**Hand-over after the customer visit: 48-fibre trunk cable**

The customer runs datacentre halls and links patch panels in neighbouring racks. They want a factory-terminated MPO trunk: one cable in the tray, 48 OM4 fibres, and four female (unpinned) 12-fibre MPO plugs at each end. Position 1 goes to position 1, with one end key up and the other key down.

- **Volume and price:** 20,000 trunks a year, at a factory cost of €50 or less.
- **Reach:** at least 4 m from any plug at one end to any plug at the other. The ports at one end lie up to 350 mm apart.
- **Mass and packing:** 250 g at most; a 500 × 500 mm carton.
- **Plug length:** the rack door leaves 70 mm from the ferrule's face to the end of the bend protection.
- **Handling:** swapped from the aisle without tools, with the rack running. Someone will tug a cable: 50 N along a plug, or 20 N sideways behind it, must neither unlatch nor damage it.
- **Life and light:** 500 matings; 0.35 dB loss at most per connection.
- **Environment:** dry indoor air, −20 to +70 °C. Faces must arrive free of dust.

**It must fit existing adapters (IEC 61754-7) and pinned ferrules (IEC 61754-5):**

- Nose 9.54 × 4.95 mm; key 2.5 mm wide, 5.6 mm high over nose and key.
- The adapter's two arms latch 8 mm behind the nose tip, over 9.54 mm ridges into 8.44 mm necks.
- Ferrule face 9 mm ahead of that catch when free, 8.3 mm when mated; contact force 7.8 to 11.8 N.
- Release sleeve 12.4 × 7.7 mm at most; spring force 2.9 to 6.9 N over its stroke.
- Guide holes 0.7 mm, 4.6 mm apart; fibres at 0.25 mm.

The designer's answer:

**What the brief loads and limits**

The adapter fixes the front of the plug, so my freedom lies inside the nose, behind it and along the cable. A tug of 50 N adds to the ferrule spring's 10 N, so the joint that holds the spring in must carry 60 N. The second case is 20 N sideways behind the plug. Eight plugs a trunk make 160,000 plugs a year, which pays for injection moulds and rules out slow handwork.

**Splitting 48 fibres without cutting them**

I could end the trunk at a fan-out box and splice on tails. That is 96 splices a trunk, 1.9 million a year, and the €50 aim rules it out. Instead I buy a 6.8 mm trunk built from four 2.0 mm subunits of 12 fibres, strip the jacket, and let the subunits run on as the legs.

The breakout has to tie legs to jacket. A brass gland of 12 mm diameter and 58 mm length weighs about 38 g; two would take the trunk from about 210 g to about 280 g, over the limit. I use two-part epoxy under a 58 mm adhesive-lined heat-shrink sleeve. The epoxy grips 10 mm of jacket and 24 mm of each leg. At 50 N the bond on a leg carries 50 / (π × 2 × 24) = 0.33 MPa.

The free legs run from about 0.25 to 0.7 m, which covers the spread of ports. The trunk is about 3.9 m long. In two turns it would coil 0.62 m across and miss the carton. Four turns and a part come to about 0.3 m and leave room for the legs beside them. Two hook-and-loop ties hold the coil.

**Pressing the ferrule while the fibres pass through**

The MT ferrule is bought, because its holes need micron-grade tooling. Its flange rests in a tapered seat in the housing, which centres it. Pushed back 0.7 mm, it leaves the seat and floats 0.15 mm each way across and 0.125 mm up and down, so that the mating pins align it.

The spring must let a 3.0 mm ribbon through. An oval coil would suit the flat nose and leave thicker walls, but it needs special coiling. For the price I take a round one of stainless wire: 4.3 mm outside, 0.55 mm wire, so a 3.2 mm bore. Its rate is 70,000 × 0.55⁴ / (8 × 3.75³ × 10) = 1.52 N/mm. Pressed from 16.8 to 11 mm it gives 8.8 N; mated, 9.9 N.

A spacer carries this force to the ferrule on either side of the fibres. It meets the spring push's arms after 1.4 mm, when the spring is still 9.6 mm long against 6.6 mm solid. Behind the ferrule the ribbon gathers into a bundle over 26 mm, and the fibres slide in the leg as the ferrule moves.

**A latch that must hold against a tug**

The adapter's arms drop into the necks, and the sleeve then covers them so that they cannot spread. To release, the sleeve must bare the necks, which end at 10.2 mm from the tip. Its front edge lies at 7.5 mm and it travels 2.8 mm, to 10.3 mm.

One round spring about the nose would need a bore over the nose's 10.5 mm diagonal, in a sleeve only 7.6 mm high. So two small springs lie in side grooves: 1.2 mm outside, 0.2 mm music wire, 27 active coils. The pair's rate is 2 × 81,500 × 0.2⁴ / (8 × 1³ × 27) = 1.21 N/mm. Pressed 2.6 mm at rest it gives 3.1 N, and 5.4 mm drawn back, 6.5 N. The stress then reaches about 1,360 MPa, which calls for music wire, phosphated for dry air.

The sleeve snaps over four catches on the housing, each overlapping its lip by 0.275 mm. I estimate 2% strain in the ring, 3% at a corner. That is too much for a glass-filled grade, so the sleeve is acetal.

**Closing the back and holding the cable**

The spring push goes in last, against the main spring. Glue would have to be clamped 160,000 times a year, so two hooks snap into windows in the housing. Each carries 30 N. The arm is 0.93 × 3.2 mm at its thinnest behind the hook, with the load 0.78 mm off its middle: 23 / 0.46 + 10 ≈ 60 MPa. That offset would bend the arm inwards, so the hook faces lean back 15° and turn 30 N into 8 N outwards.

Housing, push and spacer are 30% glass-filled PBT. Unfilled PBT softens towards 60 °C, and the hooks are always under load.

Aramid yarn from the leg is crimped onto a grooved 4.2 mm post, so a pull bypasses the glass. With 20 N sideways at the crimp's end, 9.5 mm behind the post's front groove, the stress there is 190 / 4.9 = 39 MPa. A notched TPE boot snaps over the crimp and limits the leg's bend.

**What the tools ask of the shapes**

The housing has two end cores and two side slides, with 0.5° of draft on its rear core. The sleeve's cores meet at its lips. The push needs one core pin and the spacer none. The boot's outer slides open first, so that it can swell off its core pin. The cap needs one core. The crimp sleeve is cold-formed from aluminium wire. Springs come off automatic coilers.

Ferrules, ferrule boots, cable, markers, heat-shrink, epoxy and ties are bought.

**Building each plug on its leg**

1. Strip the trunk, pot the breakouts and shrink their sleeves.
2. Thread marker, boot, crimp sleeve, spring push and main spring onto each leg.
3. Fit the ferrule boot, glue the fibres into the ferrule and polish.
4. Lay two springs in the housing's grooves and snap the release sleeve on from the front.
5. Set the spacer over the ribbon. Insert ferrule, spacer and spring from behind, and snap in the push.
6. Crimp, and push the boot on.
7. Measure loss and polarity, shrink the markers, cap, coil and tie.

**Check against the brief**

- **Fibres and plugs:** met, 48 fibres in eight unpinned plugs. Polarity is set in assembly and to be tested on every trunk.
- **Reach:** met, about 4.5 m between the shortest legs. Port spread: met, about 0.4 m between shortest and longest leg.
- **Mass:** met, about 210 g, of which 174 g is cable. Carton: met, about 440 × 400 mm with the plugs.
- **Plug length:** met, 60 mm from ferrule face to boot end.
- **Adapter and ferrule sizes:** met, with the sleeve at 12.3 × 7.6 mm and the ferrule face 9 mm ahead of the catch, 8.3 mm mated.
- **Contact force:** met, 9.9 N mated.
- **Sleeve force:** met at nominal sizes, 3.1 to 6.5 N. A spring pair 0.2 mm short loses 0.24 N and lands on the lower limit, so springs must be sorted by load.
- **Tool-free swap:** met at nominal sizes; draw the sleeve back and pull. The sleeve then clears the necks by only 0.1 mm, so its stroke must be checked on moulded parts.
- **50 N and 20 N:** not shown yet. The 60 MPa in the hook arms and 39 MPa in the post leave out the notches and the strength lost at 70 °C, and the 20 N also bends the push's arms inside the housing. All this must be worked out before release; hook arms, yarn grip, breakout bond and latch are then to be tested. The ridges' 45° backs can turn 30 N a side into as much outward push on the sleeve's side walls, 0.5 to 0.7 mm thick. I have yet to calculate how far these bend; if they give way, the ridges' backs must be made steeper.
- **500 matings, 0.35 dB, −20 to +70 °C:** to be tested.
- **Dust:** each plug is capped; cleanliness on arrival is to be tested. Nothing seals against water.
- **€50:** not costed. Uncut subunits, round springs, snap joints and a shrunk breakout serve it, but only suppliers' prices and timed assembly can show it, and both are needed before tools are ordered.

The price of fitting everything into this nose is thin walls: about 0.4 mm beside the housing's spring grooves, 0.5 mm over the main spring and under 0.2 mm at the corners of the release sleeve's mouth. Mould filling there needs proving first.

design.py (build123d, millimetres) builds the pieces and their assembly, and ends with product, the parts list, where each made piece names the folder of its shop programs. Its other words: bodies: what moves as one, the first standing still; joins: how the copies of a body hold; joints: a tree, each at 0 in the pose drawn; stops: copies that meet at the end of a range; springs: their two ends; cables: drawn only; order: each copy with the way it comes from, and how far; show: about six seconds of the product at work; set: formed after fitting; in_place: wound, tied or threaded where it sits; yearly: how many are made in a year; spec: the ratings, loads, sizes and flows of such a product; tools: tool points with their payload.

FILE: design.py
"""48-fibre MPO trunk cable, polarity A: a tied coil, two breakouts and eight capped female plugs."""
from math import cos, radians, sin, tan

from build123d import *


# Plug pieces share one frame: x runs back from the housing's tip, y across, the key is on top.
DRAFT = 0.5
PLAY = 0.1  # where pieces slip together
RUN = 0.25  # in all, between housing and release sleeve

# MPO plug interface, IEC 61754-7; under the cap
NOSE_W, NOSE_H, NECK_W, CATCH_X = 9.54, 4.95, 8.44, 8
KEY_W, KEYED_H, KEY_X = 2.5, 5.6, (1, 7)
KEY_Z = KEYED_H - NOSE_H / 2
LATCH_H, NECK_END = 2.9, 10.2
FERRULE_X, MATED = CATCH_X - 9, 0.7

# MT ferrule, IEC 61754-5
MT_W, MT_H, MT_L, MT_FLANGE = 6.4, 2.5, 8, (2, 7, 3)
GUIDE_D, GUIDE_PITCH = 0.7, 4.6
FIBRES, FIBRE_D, FIBRE_PITCH, FIBRE_BARE = 12, 0.125, 0.25, 3
RIBBON, BUNDLE = (3, 0.3), (1, 0.75)
MT_BOOT, MT_BOOT_L, MT_BOOT_OUT = (3.5, 1.5), 3.5, 1
MT_END = FERRULE_X + MT_L
SHOULDER_X = MT_END - MT_FLANGE[0]

# Housing
FLANGE_X, HOUSING_END, FLANGE = 22.3, 24.5, (11.6, 7.2)
MOUTH, THROAT, ROOM = (7, 3), (6.7, 2.75), (7.3, 3.3)  # round the ferrule: before its seat, at it and behind it
THROAT_X, ROOM_X = SHOULDER_X - 0.15, SHOULDER_X + 0.2
SPINE_X, TRACK_W, BODY_X, BODY, BODY_BOW = 9.2, 1.5, 17, (10.3, 5.8), 0.6
STOP_X, STOP_Y, STOP_W, STOP_H, LIP_L = 12.7, 2.3, 1.2, 0.4, 1.3  # catches and lips

# Release sleeve, 0.1 inside the outline of IEC 61754-7
SLEEVE_W, SLEEVE_H, SLEEVE_X, SLEEVE_END = 12.3, 7.6, 7.5, 19.5
LATCH_ROOM, LATCH_END, FUNNEL, FUNNEL_L = (10.9, 3.1), NECK_END + 1, (11.6, 3.3), 0.7
STROKE = FLANGE_X - SLEEVE_END  # bares the whole neck
GRIP_X, GRIP_PITCH, GRIPS, GRIP_DEPTH = 12, 1.5, 5, 0.1
TOOL_X, TOOL_HOLE, RIM = 10, 1.2, 1.5
SIDE_Y, SIDE_BORE = 4.9, 1.35
SIDE_D, SIDE_WIRE, SIDE_COILS, SIDE_FREE = 1.2, 0.2, 27, 12.2  # sleeve springs: the pair gives 3.1 N at rest and 6.5 N drawn back

# Spacer, main spring and spring push
SPRING_X, SPACER_END, SLOT, FLOAT, SEAT_X = 10, 10.4, (3.2, 1), 1.4, 21
MAIN_D, MAIN_WIRE, MAIN_COILS, MAIN_FREE = 4.3, 0.55, 10, 16.8
ARM_X, ARM_Y, ARM_T, ARM_H = SPACER_END + FLOAT, ROOM[0] / 2, 1, 3.2
HOOK_X, HOOK_Y, HOOK_H, WINDOW_H, RAKE = 13, 4.2, 2.4, 2.7, 15
SNAP_GAP = 0.3  # overtravel that lets the hooks drop in
PUSH_KNEE, PUSH_END, PUSH_REAR = 25.6, 26.5, (9, 7)
POST_END, POST_D, POST_BORE, POST_GROOVES = 32.5, 4.2, 2.4, 4  # the bore slides back over the leg's jacket

# Crimp sleeve, boot and cap
CRIMP_X, CRIMP_STEP, CRIMP_END, CRIMP_AF = 28, 34, 38, (5, 2.8)
CRIMP_BORE, BEAD = 1.9, 0.45  # the crimp holds the jacket and leaves the fibres loose in it; the boot's bead
BOOT_KNEE, BOOT_END, BOOT_D = 43, 59, (7, 6.8, 3.3)
NOTCH_X, NOTCH_W, NOTCH_PITCH, NOTCHES = 44, 1, 2, 5
CAP_TIP, CAP_KNEE, CAP_END, CAP, CAP_POINT = -6, -1.5, 7.3, (13.4, 8.2), (2.6, 7)
CAP_OFF, CAP_GRIP, CAP_RIB_Y = 12, 0.1, 3.2  # its way off, and the squeeze and place of its ribs

# Cable
TRUNK_D, LEG_D = 6.8, 2
MARKER_D, MARKER_L, MARKER_GAP = 2.8, 10, 26
BREAKOUT_L, BREAKOUT_STEP, BREAKOUT_D, BREAKOUT_GAP, LEG_OFF = 58, 26, (8, 6.2), 18, 1.05
POTTING, SHRINK_WALL = [(16, 3.5), (19, 3.9), (27, 3.9), (31, 2.6), (50, 2.6)], 0.5  # x and radius of the epoxy
TIE_W, TIE_T, TIE_RING, TIE_RUN, PASSES, FIRST_SEAT = 20, 1, 6, 6, 5, 18
VIOLET = "#e2559b"

# How it lies. Ties: middle and heading. Plugs: the boot's end, heading, dip and roll.
TIES = [((-116, 73, 9.4), 50), ((118, 49, 9.4), -60)]
PLUGS = [((-102, -235, 5.9), -15, -1, 80), ((62, -227, 4.3), 28, -3, -45), ((-212, -137, 4.2), -60, 0, 0),
         ((-237, 52, 3.6), -74, -4, 110), ((-30, -95, 6.7), -172, 0, 90), ((-27, 69, 6.1), 16, -1, -50),
         ((68, 29, 4.1), -41, -1, 10), ((71, -67, 5.8), -94, -1, 90)]
# Each turn of the trunk: its seats in the left and the right tie, its way behind them and its way in front.
SEATS = [(0, 4), (4, 3), (2, 1), (3, 2), (1, 0)]
BACKS = [[(-59, 135, 6), (50, 123, 4)], [(-47, 130, 4), (46, 110, 4)], [(-50, 105, 13), (39, 99, 13)],
         [(-22, 107, 6), (14, 101, 5)], [(-56, 117, 17), (46, 111, 15)]]
FRONTS = [[(142, -5, 4), (99, -123, 4), (31, -164, 4), (-69, -156, 4), (-127, -98, 4), (-149, -22, 4)],
          [(134, -36, 5), (84, -128, 6), (20, -159, 5), (-52, -149, 7), (-132, -71, 8), (-142, -26, 10)],
          [(137, -14, 15), (130, -96, 15), (47, -154, 13), (-32, -143, 7), (-97, -102, 6), (-138, -5, 4)],
          [(125, -20, 12), (109, -97, 13), (-5, -142, 15), (-76, -127, 16), (-133, -79, 17), (-143, 11, 17)]]
# Each leg: its breakout, its corner there, and its way to the plug.
LEGS = [(1, (1, -1), [(173, -34, 8), (168, -99, 2), (119, -169, 2), (74, -203, 2), (16, -231, 2), (-52, -243, 6)]),
        (1, (1, 1), [(170, -81, 9), (150, -133, 7), (112, -182, 5)]),
        (1, (-1, -1), [(171, -36, 8), (157, -111, 4), (120, -169, 4), (56, -213, 4), (1, -230, 2), (-59, -232, 2), (-125, -219, 2), (-184, -173, 2)]),
        (1, (-1, 1), [(165, -84, 8), (141, -136, 7), (98, -180, 6), (38, -225, 7), (-46, -227, 2), (-114, -206, 2), (-179, -149, 2), (-208, -88, 2), (-223, -17, 2)]),
        (0, (1, 1), [(-173, -61, 17), (-166, -90, 19), (-132, -130, 23), (-78, -118, 19)]),
        (0, (-1, -1), [(-182, -38, 11), (-155, -114, 12), (-98, -143, 15), (-36, -150, 14), (38, -124, 5), (105, -85, 3), (125, -31, 2), (65, 61, 3), (8, 83, 2)]),
        (0, (1, -1), [(-178, -45, 13), (-153, -107, 15), (-99, -140, 17), (-36, -140, 11), (34, -115, 3), (105, -74, 2), (102, -16, 2)]),
        (0, (-1, 1), [(-179, -45, 15), (-152, -111, 18), (-122, -135, 21), (-54, -152, 22), (13, -138, 18), (33, -127, 13)])]


def across(x):
    """The plane across the plug at x."""
    return Plane.YZ.offset(x)


def arched(w, h, bow=1):
    """The plug's section: flat above and below, with bowed sides."""
    with BuildSketch() as section:
        with BuildLine():
            side = ThreePointArc((w / 2 - bow, -h / 2), (w / 2, 0), (w / 2 - bow, h / 2))
            mirror(side, Plane.YZ)
            Line((bow - w / 2, h / 2), side @ 1)
            Line((bow - w / 2, -h / 2), side @ 0)
        make_face()
        fillet(section.vertices(), 0.6)
    return section.sketch


def raked(y):
    """A point on the face where a hook bears in its window. It leans back, so that a pull draws the hook further in."""
    return HOOK_X + (y - ARM_Y) * tan(radians(RAKE)), y


def make_housing():
    neck, ridge, top = NECK_W / 2, NOSE_W / 2, NOSE_H / 2
    with BuildPart() as housing:
        with BuildSketch(across(0)):
            RectangleRounded(NOSE_W, NOSE_H, 0.4)
        extrude(amount=BODY_X)
        chamfer(housing.faces().sort_by(Axis.X)[0].edges(), 0.25)
        with BuildSketch(across(BODY_X)):  # its cheeks flank the sleeve springs
            add(arched(*BODY, BODY_BOW))
        extrude(amount=FLANGE_X - BODY_X)
        with BuildSketch(across(FLANGE_X)):
            add(arched(*FLANGE))
        extrude(amount=HOUSING_END - FLANGE_X)
        with BuildSketch(Plane.XZ):  # key
            Polygon((KEY_X[0], top), (KEY_X[1], top), (KEY_X[1], KEY_Z), (KEY_X[0] + 0.8, KEY_Z), align=None)
        extrude(amount=KEY_W / 2, both=True)
        with BuildSketch(across(SPINE_X)):  # spines, which guide the sleeve; its lips run between them
            RectangleRounded(NOSE_W, BODY[1], 0.9)
            with GridLocations(2 * STOP_Y, 0, 2, 1):
                Rectangle(TRACK_W, BODY[1], mode=Mode.SUBTRACT)
        extrude(amount=BODY_X - SPINE_X)
        with BuildSketch(Plane.XZ.offset(STOP_Y), Plane.XZ.offset(-STOP_Y)):  # catches for the sleeve
            Polygon((STOP_X - 1.6, top), (STOP_X, top), (STOP_X, top + STOP_H), (STOP_X - 0.4, top + STOP_H), align=None)
            mirror(about=Plane.XZ)
        extrude(amount=TRACK_W / 2, both=True)
        with BuildSketch():  # latch channels, ramps and necks
            Polygon((0, neck), (CATCH_X - 2.4, neck), (CATCH_X - 1.2, ridge), (0, ridge), align=None)
            Polygon((CATCH_X - 0.3, ridge), (CATCH_X - 0.3 + ridge - neck, neck), (NECK_END, neck), (NECK_END, ridge), align=None)
            mirror(about=Plane.XZ)
        extrude(amount=LATCH_H / 2, both=True, mode=Mode.SUBTRACT)
        with BuildSketch(across(NECK_END)):  # grooves, open to the necks: the sleeve springs lie in them unpressed until the sleeve covers them
            with GridLocations(2 * SIDE_Y + SIDE_BORE, 0, 2, 1):
                SlotCenterToCenter(SIDE_BORE, SIDE_BORE)
        extrude(amount=FLANGE_X - NECK_END, mode=Mode.SUBTRACT)
        for x, size in ((0, MOUTH), (THROAT_X - 0.3, THROAT), (THROAT_X, THROAT), (SHOULDER_X, MT_FLANGE[1:]), (ROOM_X, ROOM)):
            with BuildSketch(across(x)):  # a tapered seat leads the ferrule in and centres its flange; pushed off it, the ferrule floats
                Rectangle(*size)
        loft(ruled=True, mode=Mode.SUBTRACT)
        with BuildSketch(across(ROOM_X)):
            Rectangle(*ROOM)
        extrude(amount=HOUSING_END - ROOM_X, taper=-DRAFT, mode=Mode.SUBTRACT)
        with BuildSketch(across(SPRING_X - PLAY)):  # bore for the main spring
            Circle(MAIN_D / 2 + PLAY)
        extrude(amount=HOUSING_END, taper=-DRAFT, mode=Mode.SUBTRACT)
        chamfer(housing.faces().sort_by(Axis.X)[-1].inner_wires()[0].edges(), 0.3)
        with BuildSketch():  # windows for the hooks
            Polygon((ARM_X - SNAP_GAP, ARM_Y), raked(ARM_Y), raked(ridge), (ARM_X - SNAP_GAP, ridge), align=None)
            mirror(about=Plane.XZ)
        extrude(amount=WINDOW_H / 2, both=True, mode=Mode.SUBTRACT)
    return housing.part


def latch_room():
    """The room in the sleeve that covers the adapter's latch arms; its funnel cams them shut."""
    with BuildPart() as room:
        for x, size in ((SLEEVE_X, FUNNEL), (SLEEVE_X + FUNNEL_L, [side + 0.06 for side in LATCH_ROOM]), (LATCH_END, LATCH_ROOM)):
            with BuildSketch(across(x)):
                Rectangle(*size)
        loft(ruled=True)
    return room.part


def make_release_sleeve():
    lip = (NOSE_H + RUN) / 2
    roof = lip + STOP_H
    with BuildPart() as sleeve:
        with BuildSketch(across(SLEEVE_X)):
            add(arched(SLEEVE_W, SLEEVE_H))
        extrude(amount=SLEEVE_END - SLEEVE_X)
        chamfer(sleeve.edges().group_by(Axis.X)[-1], 0.15)
        with BuildSketch(*[across(GRIP_X + k * GRIP_PITCH) for k in range(GRIPS)]):  # grip ribs on both sides
            Rectangle(SLEEVE_W + 1, SLEEVE_H)
            add(arched(SLEEVE_W - 2 * GRIP_DEPTH, SLEEVE_H + 2, 2), mode=Mode.SUBTRACT)
        extrude(amount=0.3, both=True, mode=Mode.SUBTRACT)
        with Locations([(x, 0, z) for x in (SLEEVE_X + RIM, SLEEVE_END - RIM / 2) for z in (-SLEEVE_H / 2, SLEEVE_H / 2)]):
            Box(0.5, SLEEVE_W, 2 * GRIP_DEPTH, mode=Mode.SUBTRACT)  # grooves set off the rims; the wall is too thin for a sunk panel
        with BuildSketch(across(STOP_X)):
            RectangleRounded(NOSE_W + RUN, 2 * roof, 1)
        extrude(amount=SLEEVE_X - STOP_X, taper=-DRAFT, mode=Mode.SUBTRACT)
        add(latch_room(), mode=Mode.SUBTRACT)
        with BuildSketch(across(STOP_X)):
            add(arched(BODY[0] + RUN, 2 * roof, BODY_BOW))
        extrude(amount=SLEEVE_END - STOP_X, taper=-DRAFT, mode=Mode.SUBTRACT)
        for end in (SLEEVE_X, SLEEVE_END):  # keyway: nose and key pass between it and the lower lips as the sleeve goes on
            with BuildSketch(across(STOP_X) * Pos(0, -lip)):
                RectangleRounded(KEY_W + 2 * RUN, KEYED_H + PLAY, 0.1, align=(Align.CENTER, Align.MIN))
            extrude(amount=end - STOP_X, taper=-DRAFT, mode=Mode.SUBTRACT)
        for y in (-SIDE_Y, SIDE_Y):  # spring channels, closed at the front and flared at the rear
            for x, flare in ((STOP_X, 0), (SLEEVE_END - 0.5, 0.06), (SLEEVE_END, 0.2)):
                with BuildSketch(across(x) * Pos(y, 0)):
                    Circle(SIDE_BORE / 2 + flare)
            loft(ruled=True, mode=Mode.SUBTRACT)
        with BuildSketch(Plane.XZ.offset(STOP_Y), Plane.XZ.offset(-STOP_Y)):  # lips that snap over the catches
            Polygon((STOP_X, lip), (STOP_X + 0.4, lip), (STOP_X + LIP_L, roof + 0.05), (STOP_X, roof + 0.05), align=None)
            mirror(about=Plane.XZ)
        extrude(amount=STOP_W / 2, both=True)
        with Locations(Plane.XZ * Pos(TOOL_X, 0)):  # over the hooks when the sleeve is drawn back
            Cylinder(TOOL_HOLE / 2, SLEEVE_W + 1, mode=Mode.SUBTRACT)
    return sleeve.part


def post_outline(start):
    """Half of the crimp post, grooved to grip the cable's yarn."""
    with BuildSketch() as outline:
        with Locations((start, 0)):
            Rectangle(POST_END - start, POST_D / 2, align=Align.MIN)
        with Locations(*[(POST_END - 1 - k, POST_D / 2 + 0.2) for k in range(POST_GROOVES)]):
            Circle(0.35, mode=Mode.SUBTRACT)
    return outline.sketch


def make_spring_push():
    face, inner = HOUSING_END + SNAP_GAP, ARM_Y - ARM_T
    with BuildPart() as push:
        with BuildSketch(across(face)):
            add(arched(*FLANGE))
        extrude(amount=PUSH_KNEE - face)
        with BuildSketch(across(PUSH_KNEE)):
            add(arched(*FLANGE))
        with BuildSketch(across(PUSH_END)):
            add(arched(*PUSH_REAR))
        loft()
        with BuildSketch(across(SEAT_X)):
            RectangleRounded(ROOM[0] + PLAY, ROOM[1] + PLAY, 0.2)
        extrude(amount=face - SEAT_X, taper=-DRAFT)
        with BuildSketch(across(SEAT_X)):  # spring seat
            Circle(MAIN_D / 2 + PLAY)
        extrude(amount=face - SEAT_X)
        with BuildSketch():  # arms, as high as the housing's room, so that they steady the push; bent in, their tips clear the spring
            Polygon((ARM_X, ARM_Y), (ARM_X, inner + 0.25), (HOOK_X + 0.5, inner), (SEAT_X - 0.4, inner), (SEAT_X, inner - 0.2), (SEAT_X, ARM_Y), align=None)
            mirror(about=Plane.XZ)
        extrude(amount=ARM_H / 2, both=True)
        with BuildSketch():  # hooks
            Polygon((ARM_X, ARM_Y), raked(ARM_Y), raked(HOOK_Y), (HOOK_X - 0.2, HOOK_Y), align=None)
            mirror(about=Plane.XZ)
        extrude(amount=HOOK_H / 2, both=True)
        revolve(post_outline(PUSH_END), Axis.X)
        fillet(push.edges().filter_by(GeomType.CIRCLE).filter_by(lambda e: abs(e.radius - POST_D / 2) < 0.01).sort_by(Axis.X)[0], 0.25)
        chamfer(push.edges().group_by(Axis.X)[-1], 0.2)
        with BuildSketch():  # the fibres pass here, through a funnel as wide as the spring's bore
            Polygon((SEAT_X, 0), (POST_END, 0), (POST_END, POST_BORE / 2), (SEAT_X + 2, POST_BORE / 2 + 0.09), (SEAT_X, MAIN_D / 2 - MAIN_WIRE), align=None)
        revolve(axis=Axis.X, mode=Mode.SUBTRACT)
    return push.part


def make_spacer():  # open at the top, so that it goes on over the ribbon after polishing
    w, h = (side - PLAY for side in MT_FLANGE[1:])
    with BuildPart() as spacer:
        with BuildSketch():
            with Locations(((MT_END + SPACER_END) / 2, 0)):
                RectangleRounded(SPACER_END - MT_END, w, 0.2)
            with Locations((MT_END, 0)):  # the ferrule's boot centres it
                Rectangle(2 * (MT_BOOT_OUT + PLAY), MT_BOOT[0] + PLAY, mode=Mode.SUBTRACT)
            with Locations((SPACER_END, 0)):  # the spring sits between two ears, and presses only left and right of the fibres
                Rectangle(2 * (SPACER_END - SPRING_X), MAIN_D + PLAY, mode=Mode.SUBTRACT)
                Rectangle(2 * (SPACER_END - SPRING_X + MAIN_WIRE), SLOT[0], mode=Mode.SUBTRACT)
        extrude(amount=h / 2, both=True)
        with BuildSketch(across(MT_END) * Pos(0, -SLOT[1] / 2)):
            Rectangle(SLOT[0], h, align=(Align.CENTER, Align.MIN))
        extrude(amount=SPACER_END - MT_END, mode=Mode.SUBTRACT)
    return spacer.part


def coil_spring(outer, wire, length):
    with BuildPart() as spring:
        with BuildSketch():
            Circle(outer / 2)
            Circle(outer / 2 - wire, mode=Mode.SUBTRACT)
        extrude(amount=length)
    return spring.part


def make_main_spring():
    return coil_spring(MAIN_D, MAIN_WIRE, SEAT_X - SPRING_X)


def make_sleeve_spring():
    return coil_spring(SIDE_D, SIDE_WIRE, FLANGE_X - STOP_X)


def make_crimp_sleeve():  # as crimped: driven into the post's grooves and the leg's jacket
    with BuildPart() as crimp:
        for x, af in zip((CRIMP_X, POST_END + 0.2, CRIMP_STEP + 0.2, CRIMP_END), sorted(2 * CRIMP_AF, reverse=True)):
            with BuildSketch(across(x)) as hexagon:
                RegularPolygon(af / 2, 6, major_radius=False)
                fillet(hexagon.vertices(), af / 5)
        loft(ruled=True)
        with BuildSketch():
            add(post_outline(CRIMP_X))
            Polygon((POST_END, 0), (CRIMP_END, 0), (CRIMP_END, CRIMP_BORE / 2), (CRIMP_STEP, CRIMP_BORE / 2), (POST_END, POST_D / 2), align=None)
        revolve(axis=Axis.X, mode=Mode.SUBTRACT)
    return crimp.part


def make_boot():
    root, knee, tip = (d / 2 for d in BOOT_D)
    post, jacket = CRIMP_AF[0] / 2 + 0.05, CRIMP_AF[1] / 2 + 0.15  # it squeezes the corners of the large hexagon
    with BuildPart() as boot:
        with BuildSketch() as wall:
            Polygon((PUSH_END, post), (PUSH_END + 0.6, post - BEAD), (CRIMP_X - 0.35, post - BEAD),  # a bead, ramped both ways, that snaps over the crimp
                    (CRIMP_X, post), (POST_END + 0.3, post - 0.05), (CRIMP_STEP + 0.5, jacket + 0.05), (CRIMP_END + 0.5, jacket), (BOOT_KNEE - 3, 1.2),
                    (BOOT_END, LEG_D / 2), (BOOT_END, tip), (BOOT_KNEE, knee), (PUSH_END, root), align=None)
            fillet(wall.vertices().filter_by_position(Axis.X, BOOT_KNEE - 0.1, BOOT_KNEE + 0.1), 30)
        revolve(axis=Axis.X)
        for k in range(NOTCHES):  # flex notches, in turn above and beside
            with BuildSketch(across(NOTCH_X + k * NOTCH_PITCH)):
                with PolarLocations(LEG_D / 2 + 0.8, 2, 90 * (k + 1)):
                    Rectangle(root, 2 * root, align=(Align.MIN, Align.CENTER))
            extrude(amount=NOTCH_W, mode=Mode.SUBTRACT)
    return boot.part


def make_dust_cap():
    rib = NOSE_H / 2 - CAP_GRIP
    with BuildPart() as cap:
        for x, size in ((CAP_TIP, (*CAP_POINT, 0.3)), (CAP_KNEE, CAP), (CAP_END, CAP)):
            with BuildSketch(across(x)):
                add(arched(*size))
        loft(ruled=True)
        with Locations((1, 0, CAP[1] / 2), (1, 0, -CAP[1] / 2)):  # nail grips
            Box(1, 7, 0.6, mode=Mode.SUBTRACT)
        with BuildSketch(across(0)):  # just clear of the nose, with room for the key either way up
            RectangleRounded(NOSE_W + PLAY, NOSE_H + PLAY, 0.4)
        extrude(amount=CAP_END, taper=-DRAFT, mode=Mode.SUBTRACT)
        with BuildSketch(across(0)):
            Rectangle(KEY_W + 2 * PLAY, 2 * (KEY_Z + PLAY))
        extrude(amount=CAP_END, taper=-DRAFT, mode=Mode.SUBTRACT)
        with BuildSketch(Plane.XZ.offset(CAP_RIB_Y), Plane.XZ.offset(-CAP_RIB_Y)):  # ribs that grip the nose
            Polygon((0, rib - 0.05), (CAP_END - 2, rib), (CAP_END - 0.5, NOSE_H / 2 + PLAY), (0, NOSE_H / 2 + PLAY), align=None)
            mirror(about=Plane.XZ)
        extrude(amount=0.4, both=True)
        with BuildSketch(across(0)):  # clear of the ferrule's face
            Rectangle(NOSE_W - 1, ROOM[1])
        with BuildSketch(across(CAP_TIP + 1.5)):
            Rectangle(CAP_POINT[0] + 1.5, ROOM[1] - 0.3)
        loft(mode=Mode.SUBTRACT)
    return cap.part


def make_ferrule():
    with BuildPart() as ferrule:
        with BuildSketch(across(FERRULE_X)):
            Rectangle(MT_W, MT_H)
        extrude(amount=MT_L)
        with BuildSketch(across(SHOULDER_X)):
            Rectangle(*MT_FLANGE[1:])
        extrude(amount=MT_FLANGE[0])
        with BuildSketch(across(FERRULE_X)):
            with GridLocations(GUIDE_PITCH, 0, 2, 1):
                Circle(GUIDE_D / 2)
            with GridLocations(FIBRE_PITCH, 0, FIBRES, 1):
                Circle(FIBRE_D / 2)
        extrude(amount=MT_L, mode=Mode.SUBTRACT)
        with BuildSketch(across(FERRULE_X + FIBRE_BARE)):  # glue window
            with Locations((0, -RIBBON[1] / 2)):
                Rectangle(RIBBON[0] + PLAY, MT_H, align=(Align.CENTER, Align.MIN))
        extrude(amount=MT_L - FIBRE_BARE - MT_BOOT_L, mode=Mode.SUBTRACT)
        with BuildSketch(across(MT_END)):  # pocket for its boot
            Rectangle(*MT_BOOT)
        extrude(amount=-MT_BOOT_L, mode=Mode.SUBTRACT)
    return ferrule.part

def make_ferrule_boot():
    with BuildPart() as boot:
        with BuildSketch(across(MT_END - MT_BOOT_L)):
            Rectangle(*MT_BOOT)
            Rectangle(*RIBBON, mode=Mode.SUBTRACT)
        extrude(amount=MT_BOOT_L + MT_BOOT_OUT)
    return boot.part


def make_fibres():  # the leg's own fibres: stripped in the ferrule, a ribbon behind it, then loose and drawn as one bundle
    start, steps = MT_END + MT_BOOT_OUT, 6
    with BuildPart() as fibres:
        for k in range(steps + 1):  # they gather all the way to the jacket, in bends wider than R 100
            share = (1 - cos(radians(180 * k / steps))) / 2
            with BuildSketch(across(start + (CRIMP_STEP - start) * k / steps)):
                Rectangle(*(flat + share * (loose - flat) for flat, loose in zip(RIBBON, BUNDLE)))
        loft(ruled=True)
        with BuildSketch(across(start)):
            Rectangle(*RIBBON)
        extrude(amount=FERRULE_X + FIBRE_BARE - start)
        with BuildSketch(across(FERRULE_X)):
            with GridLocations(FIBRE_PITCH, 0, FIBRES, 1):
                Circle(FIBRE_D / 2)
        extrude(amount=FIBRE_BARE)
    return fibres.part


def make_marker():  # as shrunk on the leg
    with BuildPart() as marker:
        with BuildSketch():
            Circle(MARKER_D / 2)
            Circle(LEG_D / 2, mode=Mode.SUBTRACT)
        extrude(amount=MARKER_L / 2, both=True)
    return marker.part


def potting_outline():
    with BuildSketch() as outline:
        Polygon((POTTING[0][0], 0), (POTTING[-1][0], 0), *reversed(POTTING), align=None)
    return outline.sketch


def make_potting():  # a rigid plug, set round the jacket's end, the trunk's splayed yarn and all four legs
    with BuildPart() as potting:
        revolve(potting_outline(), Axis.X)
        with BuildSketch(across(0)):
            Circle(TRUNK_D / 2)
        extrude(amount=BREAKOUT_STEP, mode=Mode.SUBTRACT)
        with BuildSketch(across(0)):
            with GridLocations(2 * LEG_OFF, 2 * LEG_OFF, 2, 2):
                Circle(LEG_D / 2)
        extrude(amount=BREAKOUT_L, mode=Mode.SUBTRACT)
    return potting.part


def make_breakout():  # as shrunk on the trunk's jacket, the potting and the four legs
    wide, slim = (d / 2 for d in BREAKOUT_D)
    with BuildPart() as breakout:
        with BuildSketch():
            Polygon((0, 0), (BREAKOUT_L, 0), (BREAKOUT_L, slim), *[(x, r + SHRINK_WALL) for x, r in reversed(POTTING)], (0, wide), align=None)
            add(potting_outline(), mode=Mode.SUBTRACT)
        revolve(axis=Axis.X)
        with BuildSketch(across(0)):
            Circle(TRUNK_D / 2)
        extrude(amount=BREAKOUT_STEP, mode=Mode.SUBTRACT)
        with BuildSketch(across(0)):
            RectangleRounded(2 * LEG_OFF + LEG_D, 2 * LEG_OFF + LEG_D, LEG_D / 2)
        extrude(amount=BREAKOUT_L, mode=Mode.SUBTRACT)
    return breakout.part


def make_tie():  # a strip wound once and a half, drawn as a ring with its lap
    with BuildPart() as tie:
        with BuildSketch(across(0)):
            ring = RegularPolygon(TIE_RING, PASSES, rotation=FIRST_SEAT, mode=Mode.PRIVATE)
            offset(ring, TRUNK_D / 2 + 2 * TIE_T)
            Rectangle(6 * TIE_RING, 3 * TIE_RING, align=(Align.CENTER, Align.MIN), mode=Mode.INTERSECT)
            add(offset(ring, TRUNK_D / 2 + TIE_T, mode=Mode.PRIVATE))
            add(offset(ring, TRUNK_D / 2, mode=Mode.PRIVATE), mode=Mode.SUBTRACT)
        extrude(amount=TIE_W / 2, both=True)
    return tie.part


def at(place, x, y=0):
    return (place * Pos(x, y)).position


def way(place):
    return Plane(place).x_dir


def seat(tie, k, x):
    angle = radians(FIRST_SEAT + k * 360 / PASSES)
    return tie * Pos(x, TIE_RING * cos(angle), TIE_RING * sin(angle))


def route(points, start, end):
    return Spline(*points, tangents=[start, end], tangent_scalars=[1, 1])


def cable(d, path, first, last):
    """A cable along the path, which runs straight on at both ends, into what holds it."""
    steps = round(path.length / 25)
    stations = [(first, path % 0), *((path @ (k / steps), path % (k / steps)) for k in range(steps + 1)), (last, path % 1)]
    return {"d": d, "finish": VIOLET + " plastic", "through": [["cable", point, direction] for point, direction in stations]}


plugs = [Pos(end) * Rot(Z=heading) * Rot(Y=-dip) * Rot(X=roll) * Pos(X=-BOOT_END) for end, heading, dip, roll in PLUGS]
ties = [Pos(middle) * Rot(Z=heading) for middle, heading in TIES]
breakouts = [seat(ties[0], 0, -BREAKOUT_GAP) * Rot(Z=180), seat(ties[1], 0, BREAKOUT_GAP)]
coil = []
for seats, back, front in zip(SEATS, BACKS, FRONTS + [[]]):
    left, right = ([seat(tie, k, x).position for x in (-TIE_RUN, TIE_RUN)] for tie, k in zip(ties, seats))
    coil += left + back + right + front
trunk = route([breakouts[0].position, *coil, breakouts[1].position], -way(breakouts[0]), way(breakouts[1]))
cables = [cable(TRUNK_D, trunk, *(at(b, BREAKOUT_STEP) for b in breakouts))]
markers = []
# The legs are the trunk's four subunits, whose tubes, yarn and fibres run unbroken from plug to plug; deeper in the jacket they are left undrawn
for plug, (end, corner, points) in zip(plugs, LEGS):
    root = breakouts[end] * Pos(0, corner[0] * LEG_OFF, corner[1] * LEG_OFF)
    leg = route([at(root, BREAKOUT_L), *points, at(plug, BOOT_END)], way(root), -way(plug))
    cables.append(cable(LEG_D, leg, at(root, 0), at(plug, CRIMP_STEP)))
    markers.append(leg ^ (1 - (MARKER_GAP + MARKER_L / 2) / leg.length))

if __name__ == "__main__":
    housing, sleeve, push, spacer, crimp = make_housing(), make_release_sleeve(), make_spring_push(), make_spacer(), make_crimp_sleeve()
    ferrule, ferrule_boot, fibres, boot, cap = make_ferrule(), make_ferrule_boot(), make_fibres(), make_boot(), make_dust_cap()
    main_spring, sleeve_spring, marker = make_main_spring(), make_sleeve_spring(), make_marker()
    potting, breakout, tie = make_potting(), make_breakout(), make_tie()
    assembly = Compound(children=[
        *[p * housing for p in plugs],  # Housing
        *[p * sleeve for p in plugs],  # Release sleeve
        *[p * Pos(STOP_X, y) * Rot(Y=90) * sleeve_spring for p in plugs for y in (-SIDE_Y, SIDE_Y)],  # Sleeve spring
        *[p * ferrule for p in plugs],  # Ferrule
        *[p * ferrule_boot for p in plugs],  # Ferrule boot
        *[p * fibres for p in plugs],  # Fibres
        *[p * spacer for p in plugs],  # Spacer
        *[p * Pos(SPRING_X, 0) * Rot(Y=90) * main_spring for p in plugs],  # Main spring
        *[p * push for p in plugs],  # Spring push
        *[p * crimp for p in plugs],  # Crimp sleeve
        *[p * boot for p in plugs],  # Boot
        *[p * cap for p in plugs],  # Dust cap
        *[p * marker for p in markers],  # Marker
        *[p * potting for p in breakouts],  # Breakout potting
        *[p * breakout for p in breakouts],  # Breakout sleeve
        *[p * tie for p in ties],  # Coil tie
    ])

# The first body is the limp cable with all that is fixed to it, taken as rigid
bodies, joins, joints, stops, springs, order = {"cable": []}, [], [], [], [], []
for n, plug in enumerate(plugs, 1):
    back, side = way(plug), Plane(plug).y_dir
    bodies |= {f"sleeve {n}": [f"Release sleeve-{n}"], f"cap {n}": [f"Dust cap-{n}"],
               f"ferrule {n}": [f"{piece}-{n}" for piece in ("Ferrule", "Ferrule boot", "Fibres", "Spacer")]}  # the spring holds the spacer on the ferrule
    joins += [[f"{a}-{n}", f"{b}-{n}", how] for a, b, how in (
        ("Spring push", "Housing", "snap"), ("Boot", "Crimp sleeve", "snap"),
        ("Release sleeve", "Housing", "snap"),  # it snaps over the catches once, and then slides behind them
        ("Crimp sleeve", "Spring push", "crimp"),  # it also grips the leg's yarn and jacket
        ("Fibres", "Ferrule", "glue"), ("Ferrule boot", "Ferrule", "glue"))]  # the epoxy in the window is left undrawn
    slide = {"type": "slide", "on": "cable", "at": plug.position, "axis": back}
    joints += [slide | {"name": f"release {n}", "moves": f"sleeve {n}", "range": [0, STROKE]},
               slide | {"name": f"float {n}", "moves": f"ferrule {n}", "range": [0, FLOAT]},
               slide | {"name": f"uncap {n}", "moves": f"cap {n}", "axis": -back, "range": [0, CAP_OFF], "comes_out": True, "holds_by": [f"Dust cap-{n}", f"Housing-{n}"]}]
    stops += [{"joint": f"{joint} {n}", "at": value, "between": [f"{a}-{n}", f"{b}-{n}"]} for joint, value, a, b in (
        ("release", 0, "Release sleeve", "Housing"), ("release", STROKE, "Release sleeve", "Housing"),
        ("float", 0, "Ferrule", "Housing"), ("float", FLOAT, "Spacer", "Spring push"), ("uncap", 0, "Dust cap", "Housing"))]
    springs.append({"copy": f"Main spring-{n}", "from": [f"ferrule {n}", at(plug, SPRING_X)], "to": ["cable", at(plug, SEAT_X)]})
    steps = [{"put": [f"Housing-{n}"]}]
    for k, sign in ((2 * n - 1, -1), (2 * n, 1)):
        springs.append({"copy": f"Sleeve spring-{k}", "from": [f"sleeve {n}", at(plug, STOP_X, sign * SIDE_Y)], "to": ["cable", at(plug, FLANGE_X, sign * SIDE_Y)]})
        steps.append({"put": [f"Sleeve spring-{k}"], "from": side * sign, "travel": 5})
    # Main spring to boot wait back on the leg's jacket while the ferrule is glued and polished, and each plug is built on its leg
    steps += [{"put": [f"Release sleeve-{n}"], "from": -back, "travel": 25},
              {"group": f"tip {n}", "steps": [{"put": [f"Fibres-{n}"]}, *({"put": [f"{piece}-{n}"], "from": -back, "travel": 12} for piece in ("Ferrule boot", "Ferrule"))]},
              *({"put": [copy], "from": back, "travel": 40} for copy in (f"@tip {n}", f"Spacer-{n}", f"Main spring-{n}", f"Spring push-{n}", f"Crimp sleeve-{n}", f"Boot-{n}")),
              {"put": [f"Dust cap-{n}"], "from": -back, "travel": 15}]
    order += [{"group": f"plug {n}", "steps": steps}, {"put": [f"@plug {n}"], "from": [0, 0, 1], "travel": 30}]

product = {
    "name": "MPO fibre trunk cable, 48 fibres",
    "yearly": 20000,
    "pieces": {
        "Housing": {"folder": "housing", "material": "PBT-GF30", "finish": "black plastic"},
        "Release sleeve": {"folder": "release_sleeve", "material": "acetal (POM)", "finish": "#e47eae plastic"},
        "Sleeve spring": {"folder": "sleeve_spring", "material": "spring steel", "finish": "blackened steel"},  # music wire, EN 10270-1 DH
        "Spacer": {"folder": "spacer", "material": "PBT-GF30", "finish": "black plastic"},
        "Main spring": {"folder": "main_spring", "material": "stainless steel 304", "finish": "stainless steel"},
        "Spring push": {"folder": "spring_push", "material": "PBT-GF30", "finish": "black plastic"},
        "Crimp sleeve": {"folder": "crimp_sleeve", "material": "aluminium 3003-H14", "finish": "aluminium", "set": True},
        "Boot": {"folder": "boot", "material": "TPE", "finish": "black rubber"},
        "Dust cap": {"folder": "dust_cap", "material": "TPE", "finish": "black rubber"},
        "Marker": {"bought": "heat-shrink marker sleeve 3.2/1.6 x 10", "material": "LDPE", "finish": "white plastic", "grams": 0.03},
        "Ferrule": {"bought": "MT ferrule IEC 61754-5, 12 fibres, multimode", "material": "PPS-GF40", "finish": "dark grey plastic", "grams": 0.2},
        "Ferrule boot": {"bought": "MT ferrule boot", "material": "rubber", "finish": "black rubber", "grams": 0.02},
        "Fibres": {"bought": "12 fibres OM4 50/125, the bared end of the cable's leg", "material": "glass", "finish": "light blue plastic", "grams": 0.03},
        "Breakout potting": {"bought": "two-part potting epoxy", "material": "epoxy", "finish": "black plastic", "grams": 0.5},
        "Breakout sleeve": {"bought": "heat-shrink tube 12/4, adhesive-lined", "material": "LDPE", "finish": "black rubber", "grams": 1.2},
        "Coil tie": {"bought": "hook-and-loop tie, 20 wide", "material": "fabric", "finish": "black fabric", "grams": 1},
    },
    "bodies": bodies, "joins": joins, "joints": joints, "stops": stops, "springs": springs, "cables": cables,
    # Breakout sleeves and markers slide on wide and are then shrunk, the sleeves over the wet epoxy
    "order": [*({"put": [f"Breakout sleeve-{n}"], "from": way(b), "travel": 60} for n, b in enumerate(breakouts, 1)),
              {"put": ["Breakout potting-1", "Breakout potting-2"], "in_place": "poured"},
              {"put": [f"Marker-{n}" for n in range(1, 9)], "in_place": "threaded"}, *order,
              {"put": ["Coil tie-1", "Coil tie-2"], "in_place": "wound"}],
    "show": [{"move": {f"{joint} {n}": value for n in range(1, 9)}, "seconds": 1} for joint, value in (
        ("uncap", CAP_OFF), ("float", MATED), ("release", STROKE), ("float", 0), ("release", 0), ("uncap", 0))],
    "spec": {"mates": [["Release sleeve-3", "MPO plug"], ["Ferrule-3", "MT ferrule"]], "watts": 0, "celsius": [-20, 70], "ip": 20,
             "grams": 210,  # 174 of them are cable
             "loads": [{"on": "Crimp sleeve-3", "newtons": 50, "way": way(plugs[2])},
                       {"on": "Crimp sleeve-3", "newtons": 20, "way": [0, 0, -1], "at": at(plugs[2], CRIMP_END)}],
             "work": [{"drive": "release 3", "by": "finger", "out": "release 3", "travel": STROKE}],
             "swap": {"pull": way(plugs[2]), "grip": "Release sleeve-3", "release": "release 3", "tools": False}},
}
